**Kick-off: sewer inspection crawler**

We need a tethered camera crawler for inspecting sewers. Our dealers sell to councils and drainage contractors, whose crews work from a van in the street; the dealers do the repairs. Plan on 300 a year.

It must drive in pipes from 250 to 600 mm bore. From 300 mm up, the camera must run on the pipe's axis; at 250 mm it may sit up to 20 mm off. One person lowers the crawler, nearly level, through a 600 mm manhole opening. It may weigh 15 kg without the tether.

It plugs into our reel, which has 300 m of 6.5 mm tether with six cores and feeds 120 V DC. The crawler may draw 150 W. Fully paid out, the tether drags with about 55 N. With that behind it we want 20 m/min up a slope of 1 in 10, over joints stepped by 15 mm. If power fails, the camera must stay at its height and the wheels must turn freely, because crews then haul the crawler back by its tether with up to 1 kN.

It works under sewage: IP68, 10 m deep, with housings that bear 1 bar. The operator must learn of a leak before water gets in.

The camera must see any part of the wall up to 120 degrees from straight ahead, turn at 30 degrees/s and never need unwinding. Its full change of height may take 20 s. The picture needs a scale for cracks, and the driver needs a view to the rear. A 1 kg auxiliary lamp with an M20 x 1.5 thread must fit beside the camera. Receivers for 512 Hz and 33 kHz must find the crawler from the street.

Crews change wheels and camera on site, without special tools and without opening a sealed housing.

We have our own machining, sheet-metal, welding and assembly shops, and regular suppliers for castings, forgings, extrusions, plastic and rubber mouldings, gears, springs, heat treatment, coatings and circuit boards.

# The design

**Where the pipe puts the camera**

The tyres touch a round pipe on their shoulders, so I first work out how high the pipe's axis lies above the wheels' lowest line. With 120 mm end wheels, 158 mm over all, and tyre crowns of 20 mm radius centred 58.5 mm from the mid-plane, it lies at 107 mm in a 250 pipe, 136 mm in a 300 and 294 mm in a 600. The camera must therefore travel from 136 to 294 mm, and fold below the crown of the 250 pipe at 232 mm.

Four wheels would do on a smooth floor, but a crest could then ground the belly, 28 mm up. I add driven middle wheels of 80 mm, which hang 20 mm above the floor and touch first. Three equal 120 mm wheels would need a pitch above 120 mm; mine is 98 mm, which keeps the body short and the scrub in turns low. At that pitch the wheels overlap in side view. The middle tyre sits far out, beside the taper of the end tyres, and clears them by about 3 mm.

**Push and power**

At 13.5 kg with the lamp, the slope takes 13 N, the tether 55 N and rolling perhaps 7 N: 75 N in all. A motor in each wheel is out, since an 87 mm gear motor cannot lie across a 47 mm bay. I use one 50 W motor a side, lengthwise, head to tail. Each drives one end axle through a 2:1 bevel pair, and spur gears of 48 and 50 teeth carry the torque to the other two axles. After losses that gives 3 N m a side, or 2 x 3 / 0.06 = 100 N, and 122 / 2 = 61 rpm, or 23 m/min. When it turns on the spot at a friction of 0.5, the tyres of one side slip at 0.5 x 66 N x 0.06 m = 2 N m, within the rating. The grit in the end tyres grips harder: the rating covers a friction of 3 / (66 x 0.06) = 0.76, and beyond that the turn draws on the motors' peak, at less speed, as the main board caps the power. The peak of 6 N m a side puts 6 / 0.024 = 250 N on a gear tooth, or 250 / (7.5 x 1 x 0.4) = 83 MPa. At 3.4 N m the bevel pinion's teeth take 440 N, or 440 / (6 x 1.28 x 0.3) = 190 MPa, below the 300 or so that hardened 42CrMo4 bears.

A tooth clutch behind each motor opens without power. It holds 4 N m against the motor's peak of 3.4. The bevel pinion runs in two bearings of its own, so the clutch carries torque only.

Two 1 mm² cores, 300 m out and back, have 11 ohm. At 150 W the current is 1.44 A and 104 V arrive. An isolated converter that accepts 66 to 160 V makes a steady 45 V, so the speed doesn't depend on how much tether is out. Both motors at their peak would draw 260 W, so the main board cuts them back when it takes 2.9 A from the converter: 2.9 x 45 = 130 W, or 150 W at the plug with the 87% efficiency that I reckon with.

**Lifting without tilting**

A single-stage column with 158 mm of stroke, closed on a deck at 106 mm, already reaches 264 mm: too tall for the 250 pipe. A single arm would tip the camera by 73 degrees and need a levelling drive. A parallelogram of 225 mm arms stays level, and between 11 and 84 degrees it moves the camera's axis from 121 to 302 mm. Folded, the head tops out at 184 mm.

With the camera at 1.5 kg, head 0.6, lamp 1 and arms 1.1 (all estimates), the load at the foot of the lift is 7.9 N m. Two 100 N gas struts give back 3.1, which leaves 4.8. At the top the struts push 5.1 against a load of 0.8, so the drive must hold 4.3 N m the other way. A gear motor on the pivot could run back when power fails. Instead the motor sits inside the hollow rear arm and turns an M8 screw, whose nut pushes or pulls links on a fixed 12 mm crank. Its lead angle of 3.2 degrees is well below the friction angle, 6.6 degrees at a friction of 0.1, so it locks. At 1100 N and a lever of at least 9.4 mm it gives 10 N m, and 11.4 turns at 48 rpm take 14 s. Angular contact bearings, back to back, take the thrust both ways.

Folded, the camera hangs ahead of the front axle. Camera, head and lamp make about 400 kg mm there; 9 kg of hull and wheels, 98 mm behind it, make 880. It stays on its wheels.

**Looking round**

The camera rolls endlessly on a crossed roller bearing and tilts 135 degrees each way in a fork. Slip rings serve both axes. For the tilt alone wires could twist, but 270 degrees within an 8 mm bore is more than I would ask of fine strands. The geared speeds are 18 / 3 = 6 rpm, or 36 degrees/s, and 30 / 4.5 = 6.7 rpm, or 40 degrees/s. Two parallel lasers 45 mm apart give the scale. A small camera and lamp in the tail look back.

The locator coil lies on top of the nose under an acetal hood, because aluminium above it would choke its field.

**Keeping the sewer out**

I fill hull and camera with gas at 1.5 bar above the air outside; 1 bar would only balance 10 m of water. At 5 °C the fill falls to 2.5 x 278 / 293 - 1 = 1.37 bar. Pressure sensors on the main board and the camera board warn at 1.2 bar, when the gas still stands 0.2 bar over the water. At 50 °C the fill rises to 2.5 x 323 / 293 - 1 = 1.76 bar, so covers, windows and seals are to be proved at 2 bar. How warm the motors make the hull in a dry pipe is still to be worked out. Dealers let the gas out at the valve before they undo a cover. The seals on the axles and the roll shaft turn their sprung lips toward the gas; V-rings outside keep grit off the axles. At 2 bar the belly plate sees 0.2 MPa on 53 x 254 mm, or 2.7 kN, which is 168 N on each of its 16 screws.

**How it is made and put together**

At 300 a year I mill the hull, arm, head and fork from 6061 and anodise them. A cast hull would still be machined nearly everywhere, since most walls carry a seat or a seal, and a pore would leak gas. Axles are turned from 420, with hardened and ground seal tracks. Front arms are laser cut, and their eyes reamed together so that the parallelogram is true. Tyres are moulded onto stainless rims, whose weight sits low and helps grip; the end tyres have corundum grit in their rubber.

Bearings, axles and gears enter the hull from the sides. Of the six axles the two drive axles go last, as they reach into the bay where the inner bearings are backed up for pressing. The motor trains follow from below, each with its gear cover after it, then tail, main board and belly. The lift is built on its deck and lowered on as one unit. Eight wires climb through its hollow left pivot. The camera is built aside, then bail, wheels and tether follow.

Wheels drop onto three lobes and are held by a coin-slotted bronze cover, which tightens on the hub and not on the wheel. A slotted lock holds the camera. Contacts are potted on both sides of that joint, so neither fill is lost.

**Check against the brief**

- Bores: met. The camera reaches the axis from 300 to 600 mm and sits 14 mm high at 250.
- Manhole: with the tether plug folded up the crawler is 521 mm long and fits a circle of about 526 mm, under 600. Met; how level it hangs is to be tested.
- Mass: 12.5 kg estimated, to be weighed.
- Supply: 150 W at rated load. With both motors at their peak the crawler would draw 260 W, so the main board caps the total at 150 W, if the converter reaches 87%: not shown until that is measured and the cap set to suit. The push that this leaves for steps is to be tested.
- Speed: 23 m/min on a flat floor and 21.7 m/min in a 250 pipe, where the tyres roll on a radius of 56.6 mm; both exceed 20, met. Thrust is 100 N for 75 N, but the tyres need a friction of 0.5 to 0.6, so grip on slime is to be tested. Without the lamp, at the 0.5 used above, a plain tread would hold only 0.5 x 123 = 61 N in a wide pipe, short of the 67 N for slope and tether, so the end tyres have a grit tread. It needs a friction of 67 / 123 = 0.55, which no trial has shown yet: still missed there.
- 15 mm steps: the belly, 28 mm up, clears them. A wheel meets the edge at acos(45 / 60) = 41.4 degrees, and pushes back below a friction of tan 41.4 = 0.88. At 0.55 the pair on the flat gives only 0.55 x 66 = 36 N for the 68 N of slope and tether: missed. Climbing is to be tested.
- Power failure: the camera holds and the wheels run free, met. Nothing then brakes the crawler on a slope except the tether, and uphill not even that: how crews stop it rolling back stays open, for the buyer to answer.
- 1 kN haul: the smallest steel shoulder, 10 mm² in the plug, sees 98 MPa. The tether's potting is to be tested.
- IP68, 10 m and 1 bar: to be tested on every unit. Covers, windows and seals must be proved at 2 bar. Hull and camera each warn when their fill falls to 1.2 bar, which is 1.2 - 1.0 = 0.2 bar over the water at 10 m, so a slow leak shows before water enters: met. A window that breaks gives no such time. I claim no explosion protection. Sewers can hold methane, so the arm cover is laser-marked "GAS-FREE SEWERS ONLY": crews ventilate, measure at both manholes while it runs, and switch off at the reel if gas shows. The buyer has yet to say whether councils can work so.
- View: 135 degrees, at 36 and 40 degrees/s, without unwinding. The motion meets the target, but with the camera raised the crawler's own nose and wheels hide the floor beyond about 90 degrees: missed there, so crews must view that strip before they drive over it. I ask the buyer whether that will do. Seal drag under pressure is to be tested.
- Lift: 14 s of the 20 allowed, met.
- Crack scale and rear view: provided; the lasers' accuracy is to be tested.
- Lamp: 1 kg is carried, with 4.8 of the lift's 10 N m, met, but its socket is fused at 0.35 A and 12 V, so only about 4 W; I need the lamp's power from the buyer.
- Locating: both frequencies are provided, range to be tested.
- Wheels and camera on site: met with a coin, though six covers take longer than latches would. An end wheel comes off only after the middle wheel on its side, because their radii add up to 100 mm on a 98 mm pitch.
- Cost: not costed.

**Open points**

Three needs are still missed. With the camera raised, nose and wheels hide the floor beyond about 90 degrees, and the model has no cure for that: if the buyer won't accept it, I must work out a longer reach for the camera. Without the lamp, a trial in wet pipes must show whether the grit tread reaches a friction of 0.55; at 0.5 it takes 1.5 kg of ballast, as 0.5 x 14 x 9.81 = 69 N. For the steps I must find a tread that grips at about 1, or a way to cut the drag. Release waits for the buyer's answers, for that tread, for that trial, for the hull's temperature and for the tests above.

design.py (build123d, millimetres) builds the pieces and their assembly, and ends with product, the parts list, where each made piece names the folder of its shop programs. Part 1 of 5:

FILE: design.py
"""Six-wheel sewer inspection crawler with a built-in elevator and a roll-and-tilt camera."""

import math
from collections import namedtuple
from functools import cache

from build123d import *

# x is the crawler's left, y its rear, z up; the origin lies on the floor under the middle axles.

CUT, KEEP = Mode.SUBTRACT, Mode.INTERSECT
SIDES = (1, -1)
LEFT, RIGHT, REAR, FRONT, UP, DOWN = (1, 0, 0), (-1, 0, 0), (0, 1, 0), (0, -1, 0), (0, 0, 1), (0, 0, -1)
TURNS = {UP: (0, 0, 0), DOWN: (180, 0, 0), LEFT: (0, 90, 0), RIGHT: (0, -90, 0), FRONT: (90, 0, 0), REAR: (-90, 0, 0)}
Screws = namedtuple("Screws", "kind d length grip places")  # grip: from the screw's seat to the tapped face
CSK, CAP, BUTTON = "ISO10642", "ISO4762", "ISO7380"


def sin(angle):
    return math.sin(math.radians(angle))


def cos(angle):
    return math.cos(math.radians(angle))


def facing(way, x=0, y=0, z=0):
    """A place whose z axis points that way."""
    return Location((x, y, z), TURNS[way])


def ring_of(radius, count, z=0, start=0):
    return [Rot(0, 0, start + k * 360 / count) * Pos(radius, 0, z) for k in range(count)]


# ---- Standards
THREAD_PITCH = {1.6: 0.35, 2: 0.4, 2.5: 0.45, 3: 0.5, 4: 0.7, 5: 0.8, 6: 1, 8: 1.25}  # ISO 261
CLEARANCE = {1.6: 1.8, 2: 2.2, 2.5: 2.7, 3: 3.2, 4: 4.3, 5: 5.3}  # ISO 273, fine
DRILL_POINT = 0.3  # height of a 118 degree point, in diameters
GROOVE = {1: (1.3, 0.78), 1.5: (2.1, 1.15)}  # seal cord: width and depth of its groove
SEAL_LAND = 0.8  # between an opening and its groove
KEY_W, KEY_L, KEY_DEPTH, KEYWAY_TOP = 4, 8, 2.5, 7.8  # DIN 6885 on a 12 mm shaft
PRESS, RING_PRESS, JOURNAL_PRESS, PIN_PRESS, PLAY = 0.03, 0.02, 0.01, 0.02, 0.04  # on the diameter
BOND_GAP, LEAD_IN = 0.02, 0.4

# ---- Hull
AXLE_Z, AXLE_PITCH = 60, 98
HULL_X, BELLY_Z, HULL_TOP = 36, 28, 95
NOSE_Y, NOSE_BACK, NOSE_TOP, NOSE_CHAMFER = -128, -82, 107, 5.5
DECK_BACK, DECK_TOP, DECK_ROOF = 106, 106, 100.5
TAIL_Y, TAIL_TOP, TAIL_STEP = 120, 105, 88
SWIVEL_Y, LUG_R, SLOT_X, SLOT_Y, SLOT_Z = 160, 22, 13.5, 144.5, 43.9
LUG_FRONT, LUG_SLOPE = 151, 24
BAY_X, BAY_FRONT, BAY_BACK, BAY_TOP = 23.5, -117.5, 131, 72.5  # motor bay, open below
BEVEL_ROOM_Y, BEVEL_ROOM_TOP = 76, 83
BELLY_X, BELLY_T, BELLY_LAP = 33.2, 3, 4.5
WELL_X, WELL_FRONT, WELL_BACK, WELL_FLOOR = 25, -73.5, 94, 76  # board well, open above
WINDOW_Y, CLUTCH_LEAD_Y = 68.5, -52  # motor and clutch leads rise here
CONVERTER_W, CONVERTER_L, CONVERTER_H = 45, 76, 16
NOSE_PORT_Z, NOSE_COVER_W, NOSE_PORT_D, COVER_T = 73.5, 51, 39, 2.5
VALVE_D, VALVE_PITCH, VALVE_L = 8, 0.75, 4.5  # the fill valves' thread
SONDE_Y = -107
SONDE_COVER_T, SONDE_DUCT_Z, COIL_D, COIL_L = 10, 88, 8, 25
SONDE_FLOOR = NOSE_TOP - SONDE_COVER_T
BAR_Y, BAR_Z, BAR_D, BAR_THREAD, BAR_THREAD_L = 113, 110, 12, 5, 8
CROSS_MOUNT = facing(LEFT, 0, BAR_Y, BAR_Z)
REAR_X, REAR_BACK, REAR_TOP, BEZEL_T, EYE_X, EYE_Z = 32, 140, 112, 3.5, 15, 100
SCALLOP_D, BEZEL_SCALLOPS = 43, [facing(REAR, 0, REAR_BACK + BEZEL_T, EYE_Z + s * 28) for s in SIDES]
REAR_DUCT, GLASS_FLOAT = (10, 127), 0.1  # a window lies on its seal, clear of the metal
SWIVEL_DUCT_X = 20.5
DUCT_PLUG_D, DUCT_PLUG_SEAT = 10, 4

# ---- Wheel drives
AXLE_D, AXLE_END, AXLE_IN, DRIVE_AXLE_IN = 12, 61, 24, -1
BEARING_D, BEARING_W = 24, 6  # 6901
BEARING_SEAT, END_FLOAT = BEARING_D - RING_PRESS, 0.3  # the hull's bearing is tight, M7; the cover's slides, H7, and stays clear of its floor
IDLER_SEAT = 16 - RING_PRESS / 2  # 688 in steel
GEAR_X, GEAR_W, COLLAR_W = 30.5, 8, 1
OUTER_BEARING_X = GEAR_X + GEAR_W + COLLAR_W
GEAR_COVER_X, BOSS_X, SHAFT_SEAL_D, SHAFT_SEAL_W, SEAL_LIP = 42, 52, 22, 5, 0.8
V_RING_D, V_RING_W = 30, 6  # seat and fitted width of a V-ring VA 30
MODULE, AXLE_TEETH, IDLER_TEETH, BACKLASH = 1, 48, 50, 0.08
BEVEL_MODULE, PINION_TEETH, CROWN_TEETH, BEVEL_FACE = 1.5, 12, 24, 6
MOTOR_X, MOTOR_D, MOTOR_L, MOTOR_Y, MOTOR_BOSS, MOTOR_PCD = 11.6, 22, 87, -24, 10, 15
CLUTCH_Y, CLUTCH_L, BRACKET_T, BRACKET_W, BRACKET_FOOT = -56, 25.5, 4.2, 23.2, 12
CLUTCH_BORE, SPIGOT_L, SPIGOT_PLAY = 22.2, 2, 0.02  # the bracket's spigot centres the motor in the pinion housing, H7/g6
CLUTCH_PLAY = 0.02  # the motor's shaft in the clutch's hub, F7/h6
BED_R, BED_Z, BED_Y, BED_INNER_X = 11.8, 66, (-6, 54), 0.6  # each motor lies in a bed in the bay's roof
MOTOR_PAD_W, MOTOR_PAD_T = 22, 1  # squeezed to 0.8 it passes 5 W/K: a motor that loses its rated 25.5 W is 5 K warmer than its bed
CROWN_PIN, PINION_PIN, CROWN_RECESS = 19, 28, 8.5  # cross pins and recess, from the cones' apex
PINION_SHOULDERS, PINION_BEARING_W, PINION_END = (20, 31), 5, 36.5  # of a 6801 and a 6800, from the apex
PINION_SEATS = (21 + BOND_GAP, 19 + BOND_GAP)
APEX_Z = AXLE_PITCH + CLUTCH_Y  # from the clutch's face
AXLES, IDLERS = (-AXLE_PITCH, 0, AXLE_PITCH), (-AXLE_PITCH / 2, AXLE_PITCH / 2)
HALVES = [Pos(0, 0, AXLE_Z), Pos(0, 0, AXLE_Z) * Rot(0, 0, 180)]  # the right drive is the left one, turned end for end

# ---- Wheels; z runs outward from the wheel's back
WHEEL_X, WHEEL_W = 51.5, 27.5
HUB_SET, HUB_FLANGE_D, WEB_T, WEB_PLAY = 3, 42, 6, 0.05  # the hub is let into the wheel's back
HUB_X = WHEEL_X + HUB_SET
TYRE_D, RIM_BACK_D, RIM_D, DISH_D, DISH_FLOOR_D = 120, 84, 70, 61, 48
TREAD_PITCHES, TREAD_DEPTH = 16, 3
MIDDLE_TYRE_D, MIDDLE_RIM_D, MIDDLE_SEAT_D, DRUM_D, DRUM_GROOVE, MIDDLE_TREAD = 80, 76, 71, 61, (3, 4.2), (20, 25.5)
HUB_THREAD, LOBE_H, HUB_LIP, HUB_END, HUB_RELIEF, HUB_COVER_TOP = 24, 3.8, 8.2, 12.5, 10.7, 15
HUB_SEAL_D, HUB_SEAL_DEPTH = 20, 1.55

# ---- Elevator: a parallelogram
ARM_L, LIFT, LIFT_LOW, LIFT_HIGH = 225, 55, 11, 84
FOOT = Vector(0, 44, 100)  # front arms on the deck
PIVOT = Vector(0, 86, 117)  # rear arm in its blocks
REACH = Vector(0, -cos(LIFT), sin(LIFT)) * ARM_L
FRONT_ARM_T, FRONT_ARM_W = 3, 13
FRONT_ARM_LINE = [(0, 0), (11, 12), (44, 12), (210, 21), (ARM_L, 0)]
ARM_NARROW, ARM_WIDE, ARM_STEP, ARM_HEEL, ARM_FACE, HEEL_R, ARM_BELLY = 18, 25.5, 111, -15.5, 11.5, 19, -22.5
BUSH_FLANGE, SIDE_FLOAT = 1, 0.1  # on each side of the rear arm, at both pivots
BLOCK_X, BLOCK_TOP = ARM_NARROW + BUSH_FLANGE + SIDE_FLOAT, 120
BLOCK_DUCT_X, BLOCK_SEAT, BLOCK_SEAL_X = 27.7, 14, 23
DOWEL_D, DOWEL_L, DOWEL_DEPTH = 5, 14, 6  # a 3 g bump twists the right block with 50 N m: 2.4 kN on each of its two dowels
BLOCK_DOWELS = [Pos(s * 27.5, PIVOT.Y + t * 10.5, DECK_TOP) for s in SIDES for t in SIDES]
HEEL_BUSH_SEAT, HEEL_GLAND, HEEL_BORE = 4, 1.7, 12.3  # the O-ring lies in the arm behind the bush, so that the trunnion has no groove
# In the rear arm, y runs from the lower pivot toward the head and z toward the cover.
DRIVE_Z = -7  # line of the screw and the upper pivot
KNUCKLE_Y, KNUCKLE_R, KNUCKLE_EDGE = math.sqrt(ARM_L**2 - DRIVE_Z**2), 11, 1.2
ARM_SKEW = math.degrees(math.asin(-DRIVE_Z / ARM_L))
ARM = Pos(PIVOT) * Rot(-LIFT - ARM_SKEW, 0, 0) * Rot(0, 0, 180)
CRANK_R, CRANK_T, LINK_L, LINK_T, LINK_PIN, CRANK_HEX, HEX_PLAY, HEX_NOSE = 12, 6, 66, 3, 4, 10, 0.03, 2
HEX_CORNERS, CRANK_TRUNNION_PIN = 11.4, 4  # the corners are turned down to pass the O-ring
CRANK_ANGLE = LIFT - (LIFT_LOW + LIFT_HIGH) / 2
CRANK_PIN = Vector(0, -sin(CRANK_ANGLE), -cos(CRANK_ANGLE)) * CRANK_R
NUT_PIN = Vector(0, CRANK_PIN.Y + math.sqrt(LINK_L**2 - (DRIVE_Z - CRANK_PIN.Z) ** 2), DRIVE_Z)
CARTRIDGE_Y, CARTRIDGE_L, LIFT_MOTOR_L, COUPLING_Y, LIFT_THREAD = 120, 24, 55, 15.5, (7, 32.5)
THRUST_W, LOCK_NUT_PITCH, LOCK_NUT_THREAD, COUPLING_DEPTH = 6, 0.75, (0.6, 4.5), 10.5  # bearings 7900, lock nut KM 0
NUT_W, NUT_H, GUIDE_PLAY, GUIDE_Y, GUIDE_T = 11, 12, 0.05, (79, 110), 2
GUIDE_FLOOR, GUIDE_Z = [DRIVE_Z + s * (NUT_H / 2 + GUIDE_PLAY) for s in (-1, 1)]
LIFT_BOARD_Y, LEDGE_Z = 173, 4.5
SEAM_DEPTH = 0.4
STRUT_X, STRUT_EYE_T, STRUT_TUBE_L, STRUT_ROD_L = 25, 4, 66, 60
STRUT_FOOT, STRUT_ON_ARM = Vector(0, 59, 112), Vector(0, 105, 5)
STRUT_TOP = (ARM * Pos(STRUT_ON_ARM)).position
STUD_D, STUD_PILOT, STUD_L, STUD_HEAD = 6, 2, 4.2, 2.5

# ---- Head block and camera; their origin is the mouth of the camera socket
HEAD_PIN = Vector(0, 23, 22)
HEAD_SHAFT = HEAD_PIN + PIVOT - FOOT
HEAD = Pos(FOOT + REACH - HEAD_PIN)
HEAD_X, HEAD_TOP, HEAD_BOTTOM, EAR_Y, NECK_Y, BROW_Z = 36, 51, -33, 50.3, 44, 10
EAR_X = ARM_WIDE + BUSH_FLANGE + SIDE_FLOAT
HEAD_SECTION, NECK_ROOT, NECK_END = (2 * HEAD_X, -2 * HEAD_BOTTOM, 15), (84, 70, 14), (62, 62, 22)  # width, height, corner radius
COLLAR_D, COLLAR_L, HEAD_BOSS_D, HEAD_BLEND, HEAD_EDGE = 61, 2.5, 17, 3.2, 1.2
PORT_Y, PORT_TOP, PORT_D, PORT_THREAD, CAP_D, CAP_H, CAP_FLUTES = 36.5, 53.5, 57, 20, 55, 10, 12
SOCKET_D, SOCKET_DEPTH, INSERT_D, LOCK_Y, LOCK_THREAD = 24, 30, 16, 24, (15, 22.7)
LOCK_BORE, LOCK_SEAT, LOCK_LEAD_L, LOCK_LEAD_ANGLE = 10, 4, 1.5, 20  # the lock's O-ring enters over a lead-in to ISO 3601-2
LOCK_MOUTH = facing(RIGHT, LOCK_SEAT - HEAD_X, LOCK_Y)
CAMERA_INSERT_D, CAMERA_KEY_D, CAMERA_KEY_R, CAMERA_KEY_L, CAMERA_KEY_OUT = 14, 3, 9.6, 12, 7
PORT_BORE, PORT_SEAT, PORT_ROOM = 18.5, 17, (16, 26)
CHANNEL_Y, CHANNEL_SLOPE, CHANNEL_X, CHANNEL_LID_X, EAR_SEAL_X = 41, 18, 31.3, 35, 29.7  # wire channel in the right ear
CHANNEL_Z = HEAD_SHAFT.Z - (HEAD_SHAFT.Y - CHANNEL_Y) * sin(CHANNEL_SLOPE) / cos(CHANNEL_SLOPE)
ALONG_CHANNEL = Pos(HEAD_SHAFT) * Rot(CHANNEL_SLOPE, 0, 0)
ROLL = HEAD * facing(FRONT)  # z runs forward along the roll axis
FORK_X, FORK_Z, FORK_GAP, FORK_BACK, FORK_ROOT, FORK_TIP = 32, 38, 25.5, -14, -49, -137
CROWN_R, CROWN_FLAT, SHELL_TIP = 51, 49.5, -139
APRON_X, APRON_BACK, APRON_EDGE, BROW_BLEND, GAP_EDGE = 21.5, -132, 1, 10, 0.8  # each shell's apron wraps round the corners of its arm
FLANK_PLATE_Z, FLANK_PLATE_T = 31.7, 1
CAMERA_VALVE = facing(RIGHT, -FORK_X, -41)
POCKET_X, POCKET_BACK, POCKET_FRONT, POCKET_FLOOR, TRUNNION_SEAT = 17.5, -23, -124, 28.5, 32
LAMP_Z, LAMP_W, LAMP_H, LAMP_DEPTH, GLASS_T = 34.75, 33, 11.5, 7, 2
ROLL_BEARING, ROLL_RING, ROLL_GEAR, ROLL_PLATE, SHAFT_BORE, ROLL_SEAL_D = 7, 15, (18, 21.5), 22.5, 12.6, 32
ROLL_NIP = 0.15  # the roll bearing's outer ring stands so far out of its seat, so that the clamp ring bears on it
FINE_MODULE, FINE_PINION, ROLL_TEETH, TILT_TEETH, FINE_BACKLASH = 0.5, 20, 60, 90, 0.05
ROLL_CENTRES, TILT_CENTRES = [FINE_MODULE * (FINE_PINION + teeth) / 2 for teeth in (ROLL_TEETH, TILT_TEETH)]
ROLL_DRIVE = Rot(0, 0, -45)  # the roll motor sits in the lower left corner
TILT_Y, TILT_RANGE = -99, 135
TILT = HEAD * Pos(0, TILT_Y, 0)
POD_X, POD_Z, POD_FRONT, POD_BACK, POD_WALL, GUARD_T = 31.2, 25, -28.5, 45, 35.5, 6
POD_BACK_EDGE = 2  # this chamfer clears the round corners at the root of the fork's gap
TILT_BEARING_Z, TILT_GEAR_Z, CARRIER_Z, LED_BOARD_Y, POD_FLOOR, POD_ROOF = 19.2, -17, -14, -25, -18.5, 18
TILT_DRIVE_ANGLE = 20  # the tilt motor stands aside, so that it passes the slip ring's leads on its way in
TILT_MOTOR_X, TILT_MOTOR_Y = -TILT_CENTRES * sin(TILT_DRIVE_ANGLE), TILT_CENTRES * cos(TILT_DRIVE_ANGLE)
TILT_RING_BORE, TILT_RING_Z, TILT_RING_L, ROTOR_D, ROTOR_SLOT = 8, 19.4, 20, 5.5, 4.6  # the slip ring in the upper trunnion
LED_SLOT_Z, LED_SLOT_W, LED_SLOT_H, GUARD_RIB_X, GUARD_RIB_W, GUARD_EDGE = 17.5, 46, 6.5, 5.7, 1.4, 1.5
LASER_X, LASER_D, LASER_L, LASER_SEAT, POST_X, POST_TOP = 22.5, 6, 18, (6.3, 12), (17, 26.6), 4.5
LIGHT_SEAL_D, LIGHT_SEAL_T, LENS_D = 26, 3.5, 20  # foam round the lens, squeezed between board and glass
TILT_STOP_R, TILT_STOP_D = 10, 3
TILT_SEAT, TILT_JOURNAL, TILT_FLOAT = 14.99, 9.99, 0.1  # 6700: the outer ring is lightly pressed, M6; the inner one slides, g6
TILT_TRACK, TILT_SEAL_D, TILT_SEAL_W = 12, 18, 2.5
CAMERA_BOARD_Y, CAMERA_BOARD_Z = -60, 31.5

# ---- Boards: width, length, thickness, corner radius
MAIN_BOARD, LIFT_BOARD, CAMERA_BOARD = (48, 106, 1.6, 2), (35, 42, 1.2, 2), (34, 48, 1.2, 5)
LAMP_BOARD, LED_BOARD = (31.4, 9.9, 1, 2), (54, 40, 1.2, 11)
STANDOFF_H, STANDOFF_STUD = 5, 3
MAIN_HOLES = [(s * 20.5, t * 35) for s in SIDES for t in SIDES]
LIFT_HOLES = [(s * 15.2, t * 10) for s in SIDES for t in SIDES]
CAMERA_HOLES = [(s * 14, t * 8) for s in SIDES for t in SIDES]
LED_HOLES = [(s * LASER_X, -8) for s in SIDES]
BEAM_HOLES, BEAM_HOLE = [(s * LASER_X, 0) for s in SIDES], 3


def fused(branch, *nets):
    """These nets, with their 12 V from behind the fuse of a branch."""
    return [branch if net == "+12V" else net for net in nets]


# Nets by pin, and the boards' sockets as (JST family, x, y, angle, nets)
TETHER = ["+120V", "RETURN", "CANH", "CANL", "VIDEO_P", "VIDEO_N"]
SUPPLY_NETS, COIL_NETS, PORT_NETS = ["+45V_IN", "+45V_IN", "GND", "GND"], ["SONDE_LOW", "SONDE_HIGH", "GND"], ["+12V_PORT", "GND", "CANH", "CANL"]
TRUNK = ["+12V", "+12V", "GND", "GND", "CANH", "CANL", "VIDEO", "GND"]
LEFT_MOTOR_NETS, RIGHT_MOTOR_NETS = [[f"{m}_U", f"{m}_V", f"{m}_W", "GND", "+12V_HULL", f"{m}_H1", f"{m}_H2", f"{m}_H3"] for m in ("LEFT", "RIGHT")]
LIFT_NETS, ROLL_NETS, TILT_NETS = [[f"{m}_M1", f"{m}_M2", "+3V3", "GND", f"{m}_A", f"{m}_B"] for m in ("LIFT", "ROLL", "TILT")]
ZOOM_NETS, LED_NETS, LAMP_NETS = ["+12V", "GND", "ZOOM_TX", "ZOOM_RX", "VIDEO", "GND"], ["+12V", "LEDS", "LASERS"], ["+12V", "LAMPS"]
MAIN_SOCKETS = {
    "J1": ("PH", 5, 41, 0, TETHER[2:]), "J2": ("PH", -19.5, 43, 0, LEFT_MOTOR_NETS), "J3": ("PH", 19, -47, 180, RIGHT_MOTOR_NETS),
    "J4": ("GH", -15, -49.5, 0, ["+12V_HULL", "LEFT_CLUTCH"]), "J5": ("GH", -7.5, 49.5, 180, ["+12V_HULL", "RIGHT_CLUTCH"]), "J6": ("XH", -7.5, -48.3, 0, COIL_NETS),
    "J7": ("GH", 2, 49.5, 180, ["+12V_HULL", "GND", "REAR_VIDEO", "+12V_HULL", "REAR_LAMP"]), "J8": ("GH", 15, 49.5, 180, fused("+12V_TRUNK", *TRUNK)),
    "J9": ("XH", -8.5, -41, 0, SUPPLY_NETS),
}
LIFT_SOCKETS = {"J1": ("GH", -6, -17.5, 0, TRUNK), "J2": ("GH", -6.2, 17.5, 180, TRUNK + PORT_NETS), "J3": ("GH", 9.8, 17.5, 180, LIFT_NETS)}
CAMERA_SOCKETS = {
    "J1": ("SH", -3, 20.5, 180, TRUNK), "J2": ("SH", 8.5, 20.5, 180, ROLL_NETS), "J3": ("SH upright", 0, -20.5, 0, fused("+12V_POD", *ZOOM_NETS, *TILT_NETS, *LED_NETS)),
    "J4": ("SH upright", 12.5, -19, 0, fused("+12V_LAMPS", *LAMP_NETS)), "J5": ("SH upright", -12.5, 18, 0, fused("+12V_LAMPS", *LAMP_NETS)),
}
LED_PADS, LASER_PADS, LASER_NETS = (20.5, 12), [(s * LASER_X, 7.5) for s in SIDES], ["+12V", "LASERS"]

# ---- Swivel, tether plug and bail
SWIVEL_DROOP, SWIVEL_RANGE, SWIVEL_R, SWIVEL_L, RECEPTACLE_END, PLUG_THREAD = 4, 94, 15, 40, 54, 24
SWIVEL = Pos(0, SWIVEL_Y, AXLE_Z) * Rot(-SWIVEL_DROOP, 0, 0) * facing(REAR)  # z runs along the plug
TRUNNION_D, TRUNNION_SEALS = 14, (10, 15.5)
TRUNNION_ROOT_D, TRUNNION_STEP, ROOT_SEAL = 15.5, 17.7, 27  # the inner O-rings pass the wire duct in this wider bore, untouched
PLUG_BORE, PLUG_NECK, FERRULE_AT, FERRULE_L, HOSE_D, HOSE_BORE = 6.8, 96, 122, 28, 14, 11
BARREL_FLATS, COLLAR_FLATS, FLATS_L = 17, 14, 7
TAIL_L, TAIL_GROOVES, GLAND_D = 18, (7, 11, 15), 8.9
PLUG_PITCH, PLUG_TURNS, PLUG_THREAD_L, PLUG_FLANGE = 2, 4, 9.5, 5
NUT_THREAD_START = RECEPTACLE_END - PLUG_TURNS * PLUG_PITCH
TETHER_D, ANCHOR_END = 6.5, 74
CUP_CIRCLE, CUP_ANGLES = 6.4, (0, 180, 60, 120, 240, 300)  # the plug's solder cups, by pin: the two poles stand opposite, and each joint is sleeved and potted
NUT_FLATS, NUT_FLATS_L, NOTCH_W, NOTCH_DEPTH, NOTCH_RAMP = 27, 7, 2.6, 1.5, 30
LOCK_PIN_D, LOCK_PIN_L, LOCK_PIN_OUT, LOCK_STROKE, THUMB_Z, THUMB_PIN = 4, 12, 1.9, 2, -5.5, 2  # the sprung pin that stops the plug nut
LOCK_SPRING_D, LOCK_SPRING_WIRE, LOCK_SPRING_L, LOCK_SPRING_FREE = 3.6, 0.4, 10, 14
LOCK_NOTCHES = ring_of(14.2, 12, SWIVEL_L, -135)
LOCK_PIN = Pos(LOCK_NOTCHES[0].position)
THUMB_SEAT = SLOT_X - 0.3 + LOCK_PIN.position.X  # from the pin's axis
HOSE_LINE, HOSE_END_WAY = [(0, 0, 152), (-6, 0, 255), (-25, 6, 365), (-55, 15, 482)], (-0.33, 0, 1)
BAIL_PIVOT, BAIL_REST = Vector(0, -55, 100.5), 9.5
BAIL_UPRIGHT = 80  # the hook stands over the centre of mass, and the bail falls back when let go
BAIL_RANGE = BAIL_UPRIGHT - BAIL_REST
BAIL = Pos(BAIL_PIVOT) * Rot(BAIL_REST, 0, 0)
BAIL_D, BAIL_OUT_X, BAIL_L, BAIL_EYE_L, BAIL_EYE_T, BAIL_COLLAR_L = 7, 47.5, 228, 24, 6, 4.8
BAIL_FLOAT = 0.5  # on each side of each eye, for the scatter of the bent and welded loop
BAIL_IN_X = HULL_X + BAIL_COLLAR_L + BAIL_FLOAT + BAIL_EYE_T / 2
BAIL_JOG_Y, BAIL_JOG_ANGLE, BAIL_JOG_R = 54, 14, 14
STOP_D, STOP_L, STOP_DEPTH = 5, 20, 6.5
BAIL_STOP = (BAIL * Pos(0, 121, -(BAIL_D + STOP_D) / 2)).position
UPRIGHT_STOP_D, UPRIGHT_STOP_R, UPRIGHT_STOP_DEPTH = 6, 12.5, 8.5
UPRIGHT_STOPS = [Pos(BAIL_PIVOT) * facing(way, way[0] * HULL_X, -UPRIGHT_STOP_R) for way in (LEFT, RIGHT)]

# ---- Screws
DECK_SCREWS = Screws(CSK, 3, 16, DECK_TOP - HULL_TOP, [Pos(s * 31, -75 + 28 * k, DECK_TOP) for s in SIDES for k in range(5)])
BELLY_SCREWS = Screws(CSK, 2.5, 8, BELLY_T, [facing(DOWN, s * 28.3, (k - 3.5) * AXLE_PITCH / 3, BELLY_Z) for s in SIDES for k in range(8)])
GEAR_COVER_SCREWS = Screws(CSK, 3, 12, GEAR_COVER_X - HULL_X, [facing(LEFT, GEAR_COVER_X, s * y, t * z) for s in SIDES for t in SIDES for y, z in ((24.5, 26), (73.5, 26), (120, 23))])
NOSE_SCREWS = Screws(CSK, 2.5, 6, COVER_T, [facing(FRONT, s * 17, NOSE_Y, NOSE_PORT_Z + t * 17) for s in SIDES for t in SIDES])
SONDE_SCREWS = Screws(CSK, 2.5, 14, SONDE_COVER_T, [Pos(s * 14.5, SONDE_Y + t * 12, NOSE_TOP) for s in SIDES for t in SIDES])
BRACKET_SCREWS = Screws(CAP, 2, 8, BRACKET_T, [place * facing(DOWN) for place in ring_of(13.6, 4, 0, 45)])
FACE_SCREWS = Screws(CAP, 2, 6, 3, ring_of(MOTOR_PCD / 2, 4, 3))
BRACKETS, PINION_HOUSINGS = [[half * facing(FRONT, -MOTOR_X, y) for half in HALVES] for y in (MOTOR_Y, CLUTCH_Y)]
HOUSING_SCREWS = Screws(CSK, 2.5, 8, WELL_FLOOR - BAY_TOP, [facing(REAR, s * 9.2, WELL_FLOOR - AXLE_Z, z) for s in SIDES for z in (3, 13)])
CONVERTER_SCREW = Screws(CAP, 2.5, 16, 12, [facing(FRONT, -5.5, -BRACKET_FOOT - 12, BRACKET_T / 2)])
HUB_SCREW = Screws(BUTTON, 5, 12, HUB_X + HUB_LIP + 1.2 - AXLE_END, [Pos(0, 0, HUB_X + HUB_LIP + 1.2)])
BAR_SCREWS = Screws(CAP, 3, 12, 7, [Pos(s * 5, BAR_Y, TAIL_TOP + 7) for s in SIDES])
REAR_SCREWS = Screws(CAP, 3, 20, 15, [Pos(s * 26.5, 130, TAIL_STEP + 15) for s in SIDES])
BEZEL_SCREW = Screws(CSK, 3, 8, BEZEL_T, [facing(REAR, 0, REAR_BACK + BEZEL_T, EYE_Z)])
TRUNNION_SCREWS = Screws(CSK, 2.5, 8, 3, ring_of(10.5, 3, HULL_X, 90))
TRUNNIONS = [facing(way, 0, SWIVEL_Y, AXLE_Z) for way in (LEFT, RIGHT)]
SWIVEL_DUCTS = [facing(REAR, s * SWIVEL_DUCT_X, SWIVEL_Y + LUG_R, AXLE_Z) for s in SIDES]
BLOCK_SCREWS = Screws(CAP, 3, 20, BLOCK_TOP - DECK_TOP, [Pos(s * 23.3, PIVOT.Y + t * 15, BLOCK_TOP) for s in SIDES for t in SIDES])
BLOCK_BOLTS = Screws(CAP, 3, 30, BLOCK_TOP - HULL_TOP, [Pos(s * 31.7, PIVOT.Y + t * 15, BLOCK_TOP) for s in SIDES for t in SIDES])
STUD_SCREW = Screws(CSK, 3, 14, STUD_PILOT + STUD_L + STUD_HEAD, [Pos(0, 0, STUD_L + STUD_HEAD)])
FOOT_STUDS = [Pos(FOOT) * facing(way, way[0] * HULL_X) for way in (LEFT, RIGHT)]
HEAD_STUDS = [Pos(HEAD_PIN) * facing(way, way[0] * HEAD_X) for way in (LEFT, RIGHT)]
BLOCK_STUDS = [Pos(STRUT_FOOT) * facing(way, -way[0] * (STRUT_X + STUD_L / 2)) for way in (RIGHT, LEFT)]
ARM_STUDS = [Pos(STRUT_ON_ARM) * facing(way, way[0] * (STRUT_X - STUD_L / 2)) for way in (RIGHT, LEFT)]
BAIL_SCREW = Screws(CSK, 4, 20, 14.4, [Pos(0, 0, 13.4)])
BAIL_STUDS = [Pos(BAIL_PIVOT) * facing(way, way[0] * HULL_X) for way in (LEFT, RIGHT)]
ARM_SCREWS = Screws(CSK, 2, 6, COVER_T, [Pos(s * x, y, ARM_FACE + COVER_T) for s in SIDES for x, row in ((14.8, range(-11, 94, 26)), (22.4, range(122, 213, 30))) for y in row])
CARTRIDGE = facing(FRONT, 0, CARTRIDGE_Y, DRIVE_Z)  # z runs from the bearing's face toward the nut
CARTRIDGE_SCREWS = Screws(CAP, 2.5, 8, 3.5, [facing(REAR, s * 15.4, 3.5 - DRIVE_Z, z) for s in SIDES for z in (-4, -12, -20)])
RETAINER_SCREWS = Screws(BUTTON, 3, 6, 1.5, ring_of(13.3, 4, 1.5, 45))
LIFT_MOTOR_SCREWS = Screws(CAP, 2, 6, 3, ring_of(MOTOR_PCD / 2, 4, 3 - CARTRIDGE_L))
GUIDE_SCREWS = Screws(CAP, 2, 6, GUIDE_T, [Pos(s * 7.7, y, GUIDE_Z + GUIDE_T) for s in SIDES for y in (GUIDE_Y[0] + 4, GUIDE_Y[1] - 4)])
CRANK_SCREW = Screws("ISO4026", 3, 4, 0, [facing(RIGHT, (HEX_PLAY - CRANK_HEX) / 2 - 4)])
CHANNEL_SCREWS = Screws(CSK, 2, 5, 1.7, [ALONG_CHANNEL * facing(RIGHT, -CHANNEL_LID_X - 1.7, y, t * 8) for y in (-25, -8) for t in SIDES])
REAR_CAP_SCREWS = Screws(CSK, 2.5, 8, 3, [facing(REAR, s * 27, FORK_BACK + 3, t * 31) for s in SIDES for t in SIDES])
SHELL_END_SCREW = Screws(CSK, 2.5, 8, 3, [facing(REAR, 0, FORK_BACK + 3, 42.5)])
SHELL_SCREWS = Screws(CAP, 2.5, 8, 3.5, [Pos(s * 24.4, TILT_Y + t * 25, FORK_Z + 3.5) for s in SIDES for t in SIDES])
APRON_SCREWS = Screws(CAP, 2, 6, 2.5, [facing(FRONT, s * 25.3, APRON_BACK - 2.5, 33.5) for s in SIDES])
FORK_ARMS = [Location(), Rot(0, 180, 0)]
RING_SCREWS = Screws(CSK, 2, 6, 2.5 + ROLL_NIP, [p for k, p in enumerate(ring_of(21.5, 8, ROLL_RING + 2.5)) if k not in (0, 6)])
PLATE_SCREWS = Screws(CAP, 2, 14, ROLL_PLATE + 2 - ROLL_RING + ROLL_NIP, ring_of(21.5, 8, ROLL_PLATE + 2)[::6])
ROLL_GEAR_SCREWS = Screws(CSK, 2, 8, 3.6, ring_of(8.15, 6, ROLL_GEAR[1]))
ROLL_MOTOR_SCREWS = Screws(CSK, 1.6, 4, 2, [facing(DOWN, ROLL_CENTRES, s * 7.5, ROLL_PLATE) for s in SIDES])
TILT_TRUNNION_SCREWS = Screws(CSK, 2, 5, 2, ring_of(10.5, 3, TRUNNION_SEAT + 2, -90))
TILT_GEAR_SCREWS = Screws(CSK, 2, 6, 1.7, [Pos(s * 2.5, 0, TILT_GEAR_Z + 2.5) for s in SIDES])
TILT_MOTOR_SCREWS = Screws(CSK, 1.6, 4, 2, [facing(DOWN, TILT_MOTOR_X + s * 4.5, TILT_MOTOR_Y, CARRIER_Z) for s in SIDES])
ZOOM_SCREWS = Screws(CSK, 2, 5, 2, [facing(DOWN, s * 10, t * 13, CARRIER_Z) for s in SIDES for t in SIDES])
CARRIER_SCREWS = Screws(CAP, 2, 6, 3, [facing(FRONT, s * 20, POD_WALL - 3, 8) for s in SIDES])
GUARD_SCREWS = Screws(CAP, 2, 6, 2.5, [facing(FRONT, s * 26.7, POD_FRONT - 2.5, t * 22) for s in SIDES for t in SIDES])
MAIN_BOARD_SCREWS = Screws(BUTTON, 2.5, 5, MAIN_BOARD[2], [Pos(x, y, WELL_FLOOR + STANDOFF_H + MAIN_BOARD[2]) for x, y in MAIN_HOLES])
LIFT_BOARD_SCREWS = Screws(CAP, 2, 5, LIFT_BOARD[2], [Pos(x, LIFT_BOARD_Y + y, LEDGE_Z + LIFT_BOARD[2]) for x, y in LIFT_HOLES])
CAMERA_BOARD_SCREWS = Screws(CAP, 2, 4, CAMERA_BOARD[2], [Pos(x, CAMERA_BOARD_Y + y, CAMERA_BOARD_Z + CAMERA_BOARD[2]) for x, y in CAMERA_HOLES])
LED_BOARD_SCREWS = Screws(CAP, 2, 5, LED_BOARD[2], [facing(FRONT, x, LED_BOARD_Y - LED_BOARD[2], z) for x, z in LED_HOLES])


# ---- Sketches
def outline(*corners):
    """A polygon; a third number rounds that corner."""
    with BuildSketch() as sketch:
        with BuildLine():
            Polyline(*[c[:2] for c in corners], close=True)
        make_face()
        for u, v, radius in (c for c in corners if len(c) == 3):
            fillet(sketch.vertices().sort_by_distance((u, v, 0))[0], radius)
    return sketch.sketch


def symmetric(*corners):
    """A polygon, from its half on the +u side."""
    return outline(*corners, *[(-c[0], *c[1:]) for c in reversed(corners)])


def panel(u0, u1, v0, v1, radius=0):
    with BuildSketch() as sketch:
        with Locations(((u0 + u1) / 2, (v0 + v1) / 2)):
            Rectangle(abs(u1 - u0), abs(v1 - v0))
        if radius:
            fillet(sketch.vertices(), radius)
    return sketch.sketch


def pad(width, height, radius=0, u=0, v=0):
    return panel(u - width / 2, u + width / 2, v - height / 2, v + height / 2, radius)


def disc(d, u=0, v=0):
    with BuildSketch() as sketch:
        with Locations((u, v)):
            Circle(d / 2)
    return sketch.sketch


def oblong(a, b, width):
    with BuildSketch() as sketch:
        SlotCenterPoint((Vector(a) + Vector(b)) / 2, b, width)
    return sketch.sketch


def hexagon(across_flats):
    with BuildSketch() as sketch:
        RegularPolygon(across_flats / 2, 6, major_radius=False)
    return sketch.sketch


def d_shape(d, flat):
    """A shaft's section with one flat, on its +y side."""
    return disc(d) & panel(-d, d, -d, flat - d / 2)


def grown(shape, by):
    with BuildSketch() as sketch:
        add(shape)
        offset(amount=by)
    return sketch.sketch


def half_tooth(module, teeth, radius, backlash, shift=0):
    """Half the angle that a 20 degree involute tooth fills at that radius; it flares below the base circle."""
    base = module * teeth / 2 * cos(20)
    at_pitch, here = math.radians(20), math.acos(min(1, base / radius))
    thick = math.pi / 2 + 2 * shift * math.tan(at_pitch) - backlash / module
    return math.degrees(thick / teeth + math.tan(at_pitch) - at_pitch - math.tan(here) + here) * max(1, base / radius) ** 3


def spur_teeth(module, teeth, backlash):
    """A spur gear's outline, with a tooth on +x."""
    pitch = module * teeth / 2
    radii = (pitch - 1.25 * module, pitch, pitch + module)
    edges = []
    flanks = [[(r * cos(a), r * sin(a)) for r in radii[::-side] for a in [k * 360 / teeth + side * half_tooth(module, teeth, r, backlash)]] for k in range(teeth) for side in (-1, 1)]
    for flank, following in zip(flanks, flanks[1:] + flanks[:1]):
        edges += [Edge.make_three_point_arc(*flank), Edge.make_line(flank[-1], following[0])]
    return Face(Wire(edges))


# ---- Features
def along_x(sketch, x0, x1, mode=Mode.ADD):
    """Extrudes a sketch in (y, z)."""
    extrude(Plane.YZ.offset(min(x0, x1)) * sketch, abs(x1 - x0), dir=LEFT, mode=mode)


def along_y(sketch, y0, y1, mode=Mode.ADD):
    """Extrudes a sketch in (x, z)."""
    extrude(Plane.XZ.offset(-min(y0, y1)) * sketch, abs(y1 - y0), dir=REAR, mode=mode)


def along_z(sketch, z0, z1, mode=Mode.ADD):
    """Extrudes a sketch in (x, y)."""
    extrude(Plane.XY.offset(min(z0, z1)) * sketch, abs(z1 - z0), dir=UP, mode=mode)


def turned(*corners, at=(Location(),), mode=Mode.ADD):
    """Revolves corners (diameter, z) about z, at each place; a third number chamfers that corner."""
    spots, points = [Vector(c[0] / 2, 0, c[1]) for c in corners], []
    for k, corner in enumerate(corners):
        beside = (spots[k - 1], spots[(k + 1) % len(spots)])
        points += [spots[k] + (other - spots[k]).normalized() * corner[2] for other in beside] if len(corner) == 3 else [spots[k]]
    solid = Solid.revolve(Face(Wire.make_polygon(points)), 360, Axis.Z)
    add([place * solid for place in at], mode=mode)


def bored(places, *steps, lead=LEAD_IN):
    """A stepped hole with flat floors: (diameter, depth) from the mouth inward."""
    corners, top = [(0, 0), (steps[0][0] + 2 * lead, 0)][: 2 if lead else 1], lead
    for d, depth in steps:
        corners += [(d, -top), (d, -depth)]
        top = depth
    turned(*corners, (0, -top), at=places, mode=CUT)


def drilled(places, d, depth):
    turned((0, 0), (d, 0), (d, -depth), (0, -depth - DRILL_POINT * d), at=places, mode=CUT)


def threaded(places, d, depth):
    """A blind tapped hole; the drill goes two pitches further than the tap."""
    core, floor = d - THREAD_PITCH[d], depth + 2 * THREAD_PITCH[d]
    turned((0, 0), (d, 0), (d, -depth), (core, -depth), (core, -floor), (0, -floor - DRILL_POINT * core), at=places, mode=CUT)


def spread(screws, frames):
    return [frame * place for frame in frames for place in screws.places]


def tap_depth(screws):
    """A pitch and a half past the screw's tip."""
    return math.ceil(10 * (screws.length - screws.grip + 1.5 * THREAD_PITCH[screws.d]) + 0.1) / 10


def tapped(screws, frames=(Location(),)):
    """The tapped holes for these screws."""
    threaded([place * Pos(0, 0, -screws.grip) for place in spread(screws, frames)], screws.d, tap_depth(screws))


def countersink(d):
    """Across the mouth, for a head to ISO 10642."""
    return 2.24 * d + 0.04


def cleared(screws, frames=(Location(),), counterbore=0):
    """The clearance holes for these screws, countersunk or counterbored."""
    d, wide = CLEARANCE[screws.d], countersink(screws.d)
    if screws.kind == CSK:
        mouth = [(0, 0), (wide, 0), (d, (d - wide) / 2)]
    elif counterbore:
        mouth = [(0, counterbore), (2 * screws.d, counterbore), (2 * screws.d, 0), (d, 0)]
    else:
        mouth = [(0, 0), (d, 0)]
    turned(*mouth, (d, -screws.grip), (0, -screws.grip), at=spread(screws, frames), mode=CUT)


def stud_seats(places):
    bored(places, (STUD_D, STUD_PILOT), lead=0.3)
    tapped(STUD_SCREW, places)


def groove(opening, cord):
    """The outline of the seal groove round an opening."""
    return grown(opening, SEAL_LAND + GROOVE[cord][0]) - grown(opening, SEAL_LAND)


# ---- Hull and its covers
@cache
def gear_room():
    """The pocket round five gears, in (y, z) about the middle axle"""
    with BuildSketch() as room:
        Rectangle(2 * AXLE_PITCH, 34)
        for row, teeth in ((AXLES, AXLE_TEETH), (IDLERS, IDLER_TEETH)):
            with Locations(*[(y, 0) for y in row]):
                Circle(MODULE * (teeth / 2 + 1) + 0.6)
        fillet([v for v in room.vertices() if abs(v.Y) > 1], 6)
    return room.sketch


BAY = panel(-BAY_X, BAY_X, BAY_FRONT, BAY_BACK, 8.5)
DRIVE_ROOM = outline((-BAY_X, -SLOT_Y), (BAY_X, -SLOT_Y), (BAY_X, -BED_Y[1], 8.5), (BED_INNER_X, -BED_Y[1]), (BED_INNER_X, BED_Y[0], 8.5), (-BAY_X, BED_Y[0], 8.5))
BELLY = panel(-BELLY_X, BELLY_X, BAY_FRONT - BELLY_LAP, BAY_BACK + BELLY_LAP, 6)
WELL = outline((-WELL_X, WELL_FRONT, 6), (WELL_X, WELL_FRONT, 6), (WELL_X, 76, 5), (30.3, 82, 4), (30.3, WELL_BACK, 6), (-WELL_X, WELL_BACK, 6))
NOSE_COVER = pad(NOSE_COVER_W, NOSE_COVER_W, 15, v=NOSE_PORT_Z)
NOSE_PORT = disc(NOSE_PORT_D, v=NOSE_PORT_Z)
SONDE_COVER = pad(48, 35, 13, v=SONDE_Y)
SONDE_POCKET = pad(COIL_D + 4, COIL_L + 2, 3.2, v=SONDE_Y)
REAR_POCKET = pad(36, 6.4, 3.1, v=REAR_DUCT[1])
REAR_SECTION = symmetric((REAR_X, TAIL_STEP), (REAR_X, REAR_TOP - 5), (REAR_X - 5, REAR_TOP))


def make_hull():
    with BuildPart() as hull:
        with BuildSketch() as side:
            with BuildLine():
                lug_top, lug_foot = [(SWIVEL_Y + LUG_R * sin(LUG_SLOPE), AXLE_Z + s * LUG_R * cos(LUG_SLOPE)) for s in (1, -1)]
                Polyline(lug_foot, (141, BELLY_Z), (NOSE_Y + 5, BELLY_Z), (NOSE_Y, BELLY_Z + 5), (NOSE_Y, NOSE_TOP - 1), (NOSE_Y + 1, NOSE_TOP), (NOSE_BACK, NOSE_TOP), (NOSE_BACK, HULL_TOP),
                         (DECK_BACK + 0.2, HULL_TOP), (DECK_BACK + 0.2, TAIL_TOP), (TAIL_Y, TAIL_TOP), (TAIL_Y, TAIL_STEP), (LUG_FRONT, TAIL_STEP), lug_top)
                ThreePointArc(lug_top, (SWIVEL_Y + LUG_R, AXLE_Z), lug_foot)
            make_face()
        along_x(side.sketch, -HULL_X, HULL_X)
        along_y(symmetric((HULL_X + 1, 0), (HULL_X + 1, NOSE_TOP - NOSE_CHAMFER - 1), (HULL_X - NOSE_CHAMFER - 1, NOSE_TOP + 1)), NOSE_Y - 1, SWIVEL_Y + LUG_R + 1, KEEP)
        along_z(symmetric((HULL_X - 2, NOSE_Y - 1), (HULL_X + 1, NOSE_Y + 2), (HULL_X + 1, SWIVEL_Y + LUG_R + 1)), 0, NOSE_TOP + 1, KEEP)
        # Motor bay, from below
        along_z(BELLY, BELLY_Z, BELLY_Z + BELLY_T, CUT)
        along_z(BAY, BELLY_Z, BED_Z, CUT)
        for s in SIDES:
            along_z(Rot(0, 0, 90 - 90 * s) * DRIVE_ROOM & BAY, BED_Z, BAY_TOP, CUT)
            along_y(disc(2 * BED_R, s * MOTOR_X, AXLE_Z), -BEVEL_ROOM_Y, BEVEL_ROOM_Y, CUT)
        along_z(panel(-BAY_X, BAY_X, BAY_FRONT, -BEVEL_ROOM_Y, 8.5), BAY_TOP, BEVEL_ROOM_TOP, CUT)
        along_z(panel(-BAY_X, BAY_X, BEVEL_ROOM_Y, BAY_BACK, 8.5), BAY_TOP, BEVEL_ROOM_TOP, CUT)
        tapped(BELLY_SCREWS)
        # Board well, from above
        along_z(WELL, TAIL_STEP, HULL_TOP, CUT)
        along_z(panel(-WELL_X, WELL_X, WELL_FRONT, WELL_BACK, 6), WELL_FLOOR, HULL_TOP, CUT)
        for s in SIDES:
            along_z(pad(17, 9, 4.2, -s * MOTOR_X, s * WINDOW_Y) + disc(8, -s * MOTOR_X, s * CLUTCH_LEAD_Y), BAY_TOP, WELL_FLOOR, CUT)
        cleared(HOUSING_SCREWS, PINION_HOUSINGS)
        threaded([Pos(x, y, WELL_FLOOR) for x, y in MAIN_HOLES], 2.5, STANDOFF_STUD + 0.8)
        tapped(DECK_SCREWS)
        tapped(BLOCK_BOLTS)
        # Gear rooms, from the sides
        for s in SIDES:
            along_x(Pos(0, AXLE_Z) * gear_room(), s * GEAR_X, s * HULL_X, CUT)
        bored([half * facing(LEFT, GEAR_X, y) for half in HALVES for y in AXLES], (BEARING_SEAT, BEARING_W), (20, GEAR_X - BAY_X))
        bored([half * facing(LEFT, GEAR_X, y) for half in HALVES for y in IDLERS], (6, GEAR_X - BAY_X))
        tapped(GEAR_COVER_SCREWS, HALVES)
        # Nose: fill port in front, locator coil on top
        along_y(NOSE_COVER, NOSE_Y, NOSE_Y + COVER_T, CUT)
        along_y(NOSE_PORT, NOSE_Y, NOSE_Y + COVER_T + 3, CUT)
        along_z(SONDE_COVER, SONDE_FLOOR, NOSE_TOP, CUT)
        along_z(disc(10, 0, SONDE_Y), SONDE_DUCT_Z - 2.5, SONDE_FLOOR, CUT)
        drilled([facing(FRONT, 0, NOSE_Y, SONDE_DUCT_Z)], 4, WELL_FRONT - NOSE_Y + 1)
        tapped(NOSE_SCREWS)
        tapped(SONDE_SCREWS)
        # Tail: the slot's floor and front wall stop the swivel
        along_z(panel(-SLOT_X, SLOT_X, SLOT_Y, SWIVEL_Y + 40, 5.2), SLOT_Z, TAIL_STEP, CUT)
        bored([place * Pos(0, 0, HULL_X) for place in TRUNNIONS], (28.2, 3), lead=0)
        bored([place * Pos(0, 0, HULL_X - 3) for place in TRUNNIONS], (TRUNNION_ROOT_D, HULL_X - 3 - TRUNNION_STEP), lead=0.6)
        bored([place * Pos(0, 0, TRUNNION_STEP) for place in TRUNNIONS], (TRUNNION_D, TRUNNION_STEP - SLOT_X), lead=0.6)
        tapped(TRUNNION_SCREWS, TRUNNIONS)
        bored(SWIVEL_DUCTS, (DUCT_PLUG_D + 0.5, DUCT_PLUG_SEAT), (6, DUCT_PLUG_SEAT + 7.7), lead=0)
        drilled(SWIVEL_DUCTS, 5, 60)
        bored([Pos(*REAR_DUCT, TAIL_STEP)], (6, TAIL_STEP - BEVEL_ROOM_TOP), lead=0)
        tapped(REAR_SCREWS)
        tapped(BAR_SCREWS)
    return hull.part


def make_deck():
    with BuildPart() as deck:
        along_y(symmetric((HULL_X, HULL_TOP), (HULL_X, DECK_TOP - 1), (HULL_X - 1, DECK_TOP)), NOSE_BACK + 0.2, DECK_BACK)
        along_z(panel(-24, 24, WELL_FRONT + 1, 55, 6), HULL_TOP, DECK_ROOF, CUT)
        along_z(groove(WELL, 1.5), HULL_TOP, HULL_TOP + GROOVE[1.5][1], CUT)
        # The rear arm's heel swings in a trough
        along_z(panel(-BLOCK_X, BLOCK_X, 42, DECK_BACK + 10, 4.2), DECK_TOP - 3, DECK_TOP, CUT)
        along_z(panel(-BLOCK_X, BLOCK_X, 57, DECK_BACK + 10, 4.2), HULL_TOP + 2.5, DECK_TOP, CUT)
        bored([Pos(BLOCK_DUCT_X, PIVOT.Y, DECK_TOP)], (5, DECK_TOP - HULL_TOP), lead=0)
        cleared(DECK_SCREWS)
        cleared(BLOCK_BOLTS)
        tapped(BLOCK_SCREWS)
        drilled(BLOCK_DOWELS, DOWEL_D - PIN_PRESS, DOWEL_DEPTH + 0.6)
        stud_seats(FOOT_STUDS)
        bored(BAIL_STUDS, (7, 1), lead=0)
        tapped(BAIL_SCREW, BAIL_STUDS)
        drilled(UPRIGHT_STOPS, UPRIGHT_STOP_D - PIN_PRESS, UPRIGHT_STOP_DEPTH + 0.6)
    return deck.part

def make_belly_plate():
    with BuildPart() as plate:
        along_z(grown(BELLY, -0.15), BELLY_Z, BELLY_Z + BELLY_T)
        along_z(groove(BAY, 1.5), BELLY_Z + BELLY_T - GROOVE[1.5][1], BELLY_Z + BELLY_T, CUT)
        cleared(BELLY_SCREWS)
    return plate.part


V_RING_X = HUB_X - 2 - V_RING_W


def make_gear_cover():
    """Each boss holds a pressure seal behind a lip, and carries a V-ring that wipes the hub; the room between the two is packed with grease"""
    with BuildPart() as cover:
        along_x(pad(-2 * NOSE_Y - 2, 62, 12), HULL_X, GEAR_COVER_X)
        chamfer(cover.edges().group_by(Axis.X)[-1], 1)
        axles = [facing(LEFT, 0, y) for y in AXLES]
        turned((0, GEAR_COVER_X), (36, GEAR_COVER_X), (36, V_RING_X), (V_RING_D, V_RING_X), (V_RING_D, BOSS_X, 1), (0, BOSS_X), at=axles)
        along_x(gear_room(), HULL_X, OUTER_BEARING_X, CUT)
        along_x(groove(gear_room(), 1.5), HULL_X, HULL_X + GROOVE[1.5][1], CUT)
        floor = OUTER_BEARING_X + BEARING_W + END_FLOAT
        bored([facing(RIGHT, OUTER_BEARING_X, y) for y in AXLES], (BEARING_D, BEARING_W + END_FLOAT))
        bored([facing(RIGHT, floor, y) for y in AXLES], (SHAFT_SEAL_D, BOSS_X - SEAL_LIP - floor), (AXLE_D + 4, BOSS_X - floor))
        for y in IDLERS:  # the idler pins dowel the cover
            along_x(disc(10, y), GEAR_X + 6.6, OUTER_BEARING_X)
            bored([facing(RIGHT, GEAR_X + 6.6, y)], (6, 3.2))
        cleared(GEAR_COVER_SCREWS)
    return cover.part


def make_nose_cover():
    with BuildPart() as cover:
        along_y(grown(NOSE_COVER, -0.15), NOSE_Y, NOSE_Y + COVER_T)
        middle = [facing(FRONT, 0, NOSE_Y, NOSE_PORT_Z)]
        turned((24, 0), (32, 0), (32, 2, 1), (24, 2), at=middle)  # guard ring round the fill valve
        along_y(disc(14, v=NOSE_PORT_Z), NOSE_Y, NOSE_Y + VALVE_L)
        bored(middle, (VALVE_D, VALVE_L), lead=0)
        along_y(groove(NOSE_PORT, 1), NOSE_Y + COVER_T - GROOVE[1][1], NOSE_Y + COVER_T, CUT)
        cleared(NOSE_SCREWS)
    return cover.part


def make_sonde_cover():
    """A plastic hood over the locator coil, which lies along the pipe with no metal round it or above it"""
    with BuildPart() as cover:
        along_z(grown(SONDE_COVER, -0.15), SONDE_FLOOR, NOSE_TOP)
        along_z(SONDE_POCKET, SONDE_FLOOR, SONDE_FLOOR + COIL_D + 0.2, CUT)
        along_z(groove(SONDE_POCKET, 1.5), SONDE_FLOOR, SONDE_FLOOR + GROOVE[1.5][1], CUT)
        turned((0, 0), (9, 0), (9, 1.5, 1.2), (0, 1.5), at=[Pos(0, SONDE_Y, NOSE_TOP)])
        cleared(SONDE_SCREWS)
    return cover.part


def make_cross_mount():
    with BuildPart() as bar:
        turned((0, -REAR_X), (BAR_D, -REAR_X, 1), (BAR_D, REAR_X, 1), (0, REAR_X))
        along_x(pad(BAR_D, 2 * REAR_X), BAR_Z - TAIL_TOP, BAR_D, CUT)
        threaded([facing(way, z=way[2] * REAR_X) for way in (UP, DOWN)], BAR_THREAD, BAR_THREAD_L)  # for accessories
        cleared(BAR_SCREWS, [CROSS_MOUNT.inverse()], counterbore=6)
    return bar.part


def make_rear_housing():
    with BuildPart() as housing:
        along_y(REAR_SECTION, TAIL_Y + 0.2, REAR_BACK)
        along_x(outline((TAIL_Y, REAR_TOP - 4), (TAIL_Y + 4, REAR_TOP), (TAIL_Y, REAR_TOP)), -REAR_X, REAR_X, CUT)
        along_z(REAR_POCKET, TAIL_STEP, EYE_Z + 5, CUT)
        along_z(groove(REAR_POCKET, 1), TAIL_STEP, TAIL_STEP + GROOVE[1][1], CUT)
        bored([facing(REAR, s * EYE_X, REAR_BACK, EYE_Z) for s in SIDES], (16.4, GROOVE[1][1] - GLASS_FLOAT), (14, 8), (11, 13), lead=0)
        cleared(REAR_SCREWS, counterbore=10)
        tapped(BEZEL_SCREW)
    return housing.part


def make_rear_bezel():
    with BuildPart() as bezel:
        along_y(symmetric((REAR_X - 5, TAIL_STEP + 0.3), (REAR_X, TAIL_STEP + 5.3), (REAR_X, REAR_TOP - 5), (REAR_X - 5, REAR_TOP)), REAR_BACK, REAR_BACK + BEZEL_T)
        chamfer(bezel.faces().sort_by(Axis.Y)[-1].edges(), 1.5)
        bored([facing(FRONT, s * EYE_X, REAR_BACK, EYE_Z) for s in SIDES], (17.1, GLASS_T + GLASS_FLOAT), (14, BEZEL_T), lead=0)
        bored([facing(REAR, s * EYE_X, REAR_BACK + BEZEL_T, EYE_Z) for s in SIDES], (14, 1), lead=0.8)
        turned((0, 0), (SCALLOP_D, 0), (SCALLOP_D - 14, -3), (0, -3), at=BEZEL_SCALLOPS, mode=CUT)
        cleared(BEZEL_SCREW)
    return bezel.part


# ---- Wheel drives
GEAR_KEY_X, HUB_KEY_X = GEAR_X + (GEAR_W - PLAY) / 2, AXLE_END - KEY_L / 2 - 0.8


def axle(inner_end):
    collar = GEAR_X + GEAR_W
    turned((0, inner_end), (AXLE_D, inner_end, 0.5), (AXLE_D, collar), (15, collar), (15, collar + COLLAR_W), (AXLE_D, collar + COLLAR_W), (AXLE_D, AXLE_END, 0.5), (0, AXLE_END))
    straight = (KEY_L - KEY_W) / 2
    for z in (GEAR_KEY_X, HUB_KEY_X):
        along_x(oblong((0, z - straight), (0, z + straight), KEY_W), AXLE_D / 2 - KEY_DEPTH, AXLE_D, CUT)
    tapped(HUB_SCREW)  # M5, as M6 leaves no wall under the keyway


def make_axle():
    with BuildPart() as shaft:
        axle(AXLE_IN)
    return shaft.part


def make_drive_axle():
    with BuildPart() as shaft:
        axle(DRIVE_AXLE_IN)
        along_x(disc(4, 0, CROWN_PIN - MOTOR_X), -AXLE_D, AXLE_D, CUT)
    return shaft.part


def make_axle_gear():
    with BuildPart() as gear:
        along_z(spur_teeth(MODULE, AXLE_TEETH, BACKLASH), 0.5, GEAR_W)
        along_z(disc(15), 0, 0.5)
        bored([Pos(0, 0, GEAR_W)], (AXLE_D, GEAR_W), lead=0.5)
        along_z(panel(0, KEYWAY_TOP, -KEY_W / 2, KEY_W / 2), 0, GEAR_W, CUT)
    return gear.part


def make_idler():
    with BuildPart() as gear:
        along_z(spur_teeth(MODULE, IDLER_TEETH, BACKLASH), 0.5, GEAR_W)
        bored([Pos(0, 0, GEAR_W)], (IDLER_SEAT, GEAR_W - 1.5), (14, GEAR_W))
    return gear.part


def make_idler_pin():
    with BuildPart() as pin:
        turned((0, -6.5), (6 + PRESS, -6.5, 0.4), (6 + PRESS, 0), (10, 0), (10, 1.5), (8, 1.5), (8, 6.4, 0.3), (6 - PLAY, 6.4), (6 - PLAY, 9.2, 0.4), (0, 9.2))
    return pin.part


def bevel_gear(teeth, mate, shift, hub_d, back, end):
    """A straight bevel gear with stub teeth; the cone's apex is the origin and the hub lies below it."""
    cone, distance = math.degrees(math.atan2(teeth, mate)), BEVEL_MODULE * math.hypot(teeth, mate) / 2
    tip, root = BEVEL_MODULE * (0.8 + shift), BEVEL_MODULE * (shift - 1.05)
    toe, virtual = 1 - BEVEL_FACE / distance, teeth / cos(cone)

    def point(height, across=0, scale=1):
        return Vector(distance * sin(cone) + height * cos(cone), across, height * sin(cone) - distance * cos(cone)) * scale

    heel_tip, toe_tip = point(tip), point(tip, 0, toe)
    turned((0, toe_tip.Z), (2 * toe_tip.X, toe_tip.Z), (2 * heel_tip.X, heel_tip.Z), (2 * heel_tip.X, -back), (hub_d, -back), (hub_d, -end, 0.4), (0, -end))
    pitch, flank = BEVEL_MODULE * virtual / 2, []
    for k in range(5):
        radius = pitch + root + (tip + 0.3 - root) * k / 4
        angle = 180 / virtual - half_tooth(BEVEL_MODULE, virtual, radius, 0.12, shift)
        flank.append((radius * cos(angle) - pitch, radius * sin(angle)))
    section = flank + [(height, -across) for height, across in reversed(flank)]
    gap = Solid.make_loft([Wire.make_polygon([point(height, across, scale) for height, across in section]) for scale in (0.45, 1.3)], ruled=True)
    add([Rot(0, 0, k * 360 / teeth) * gap for k in range(teeth)], mode=CUT)
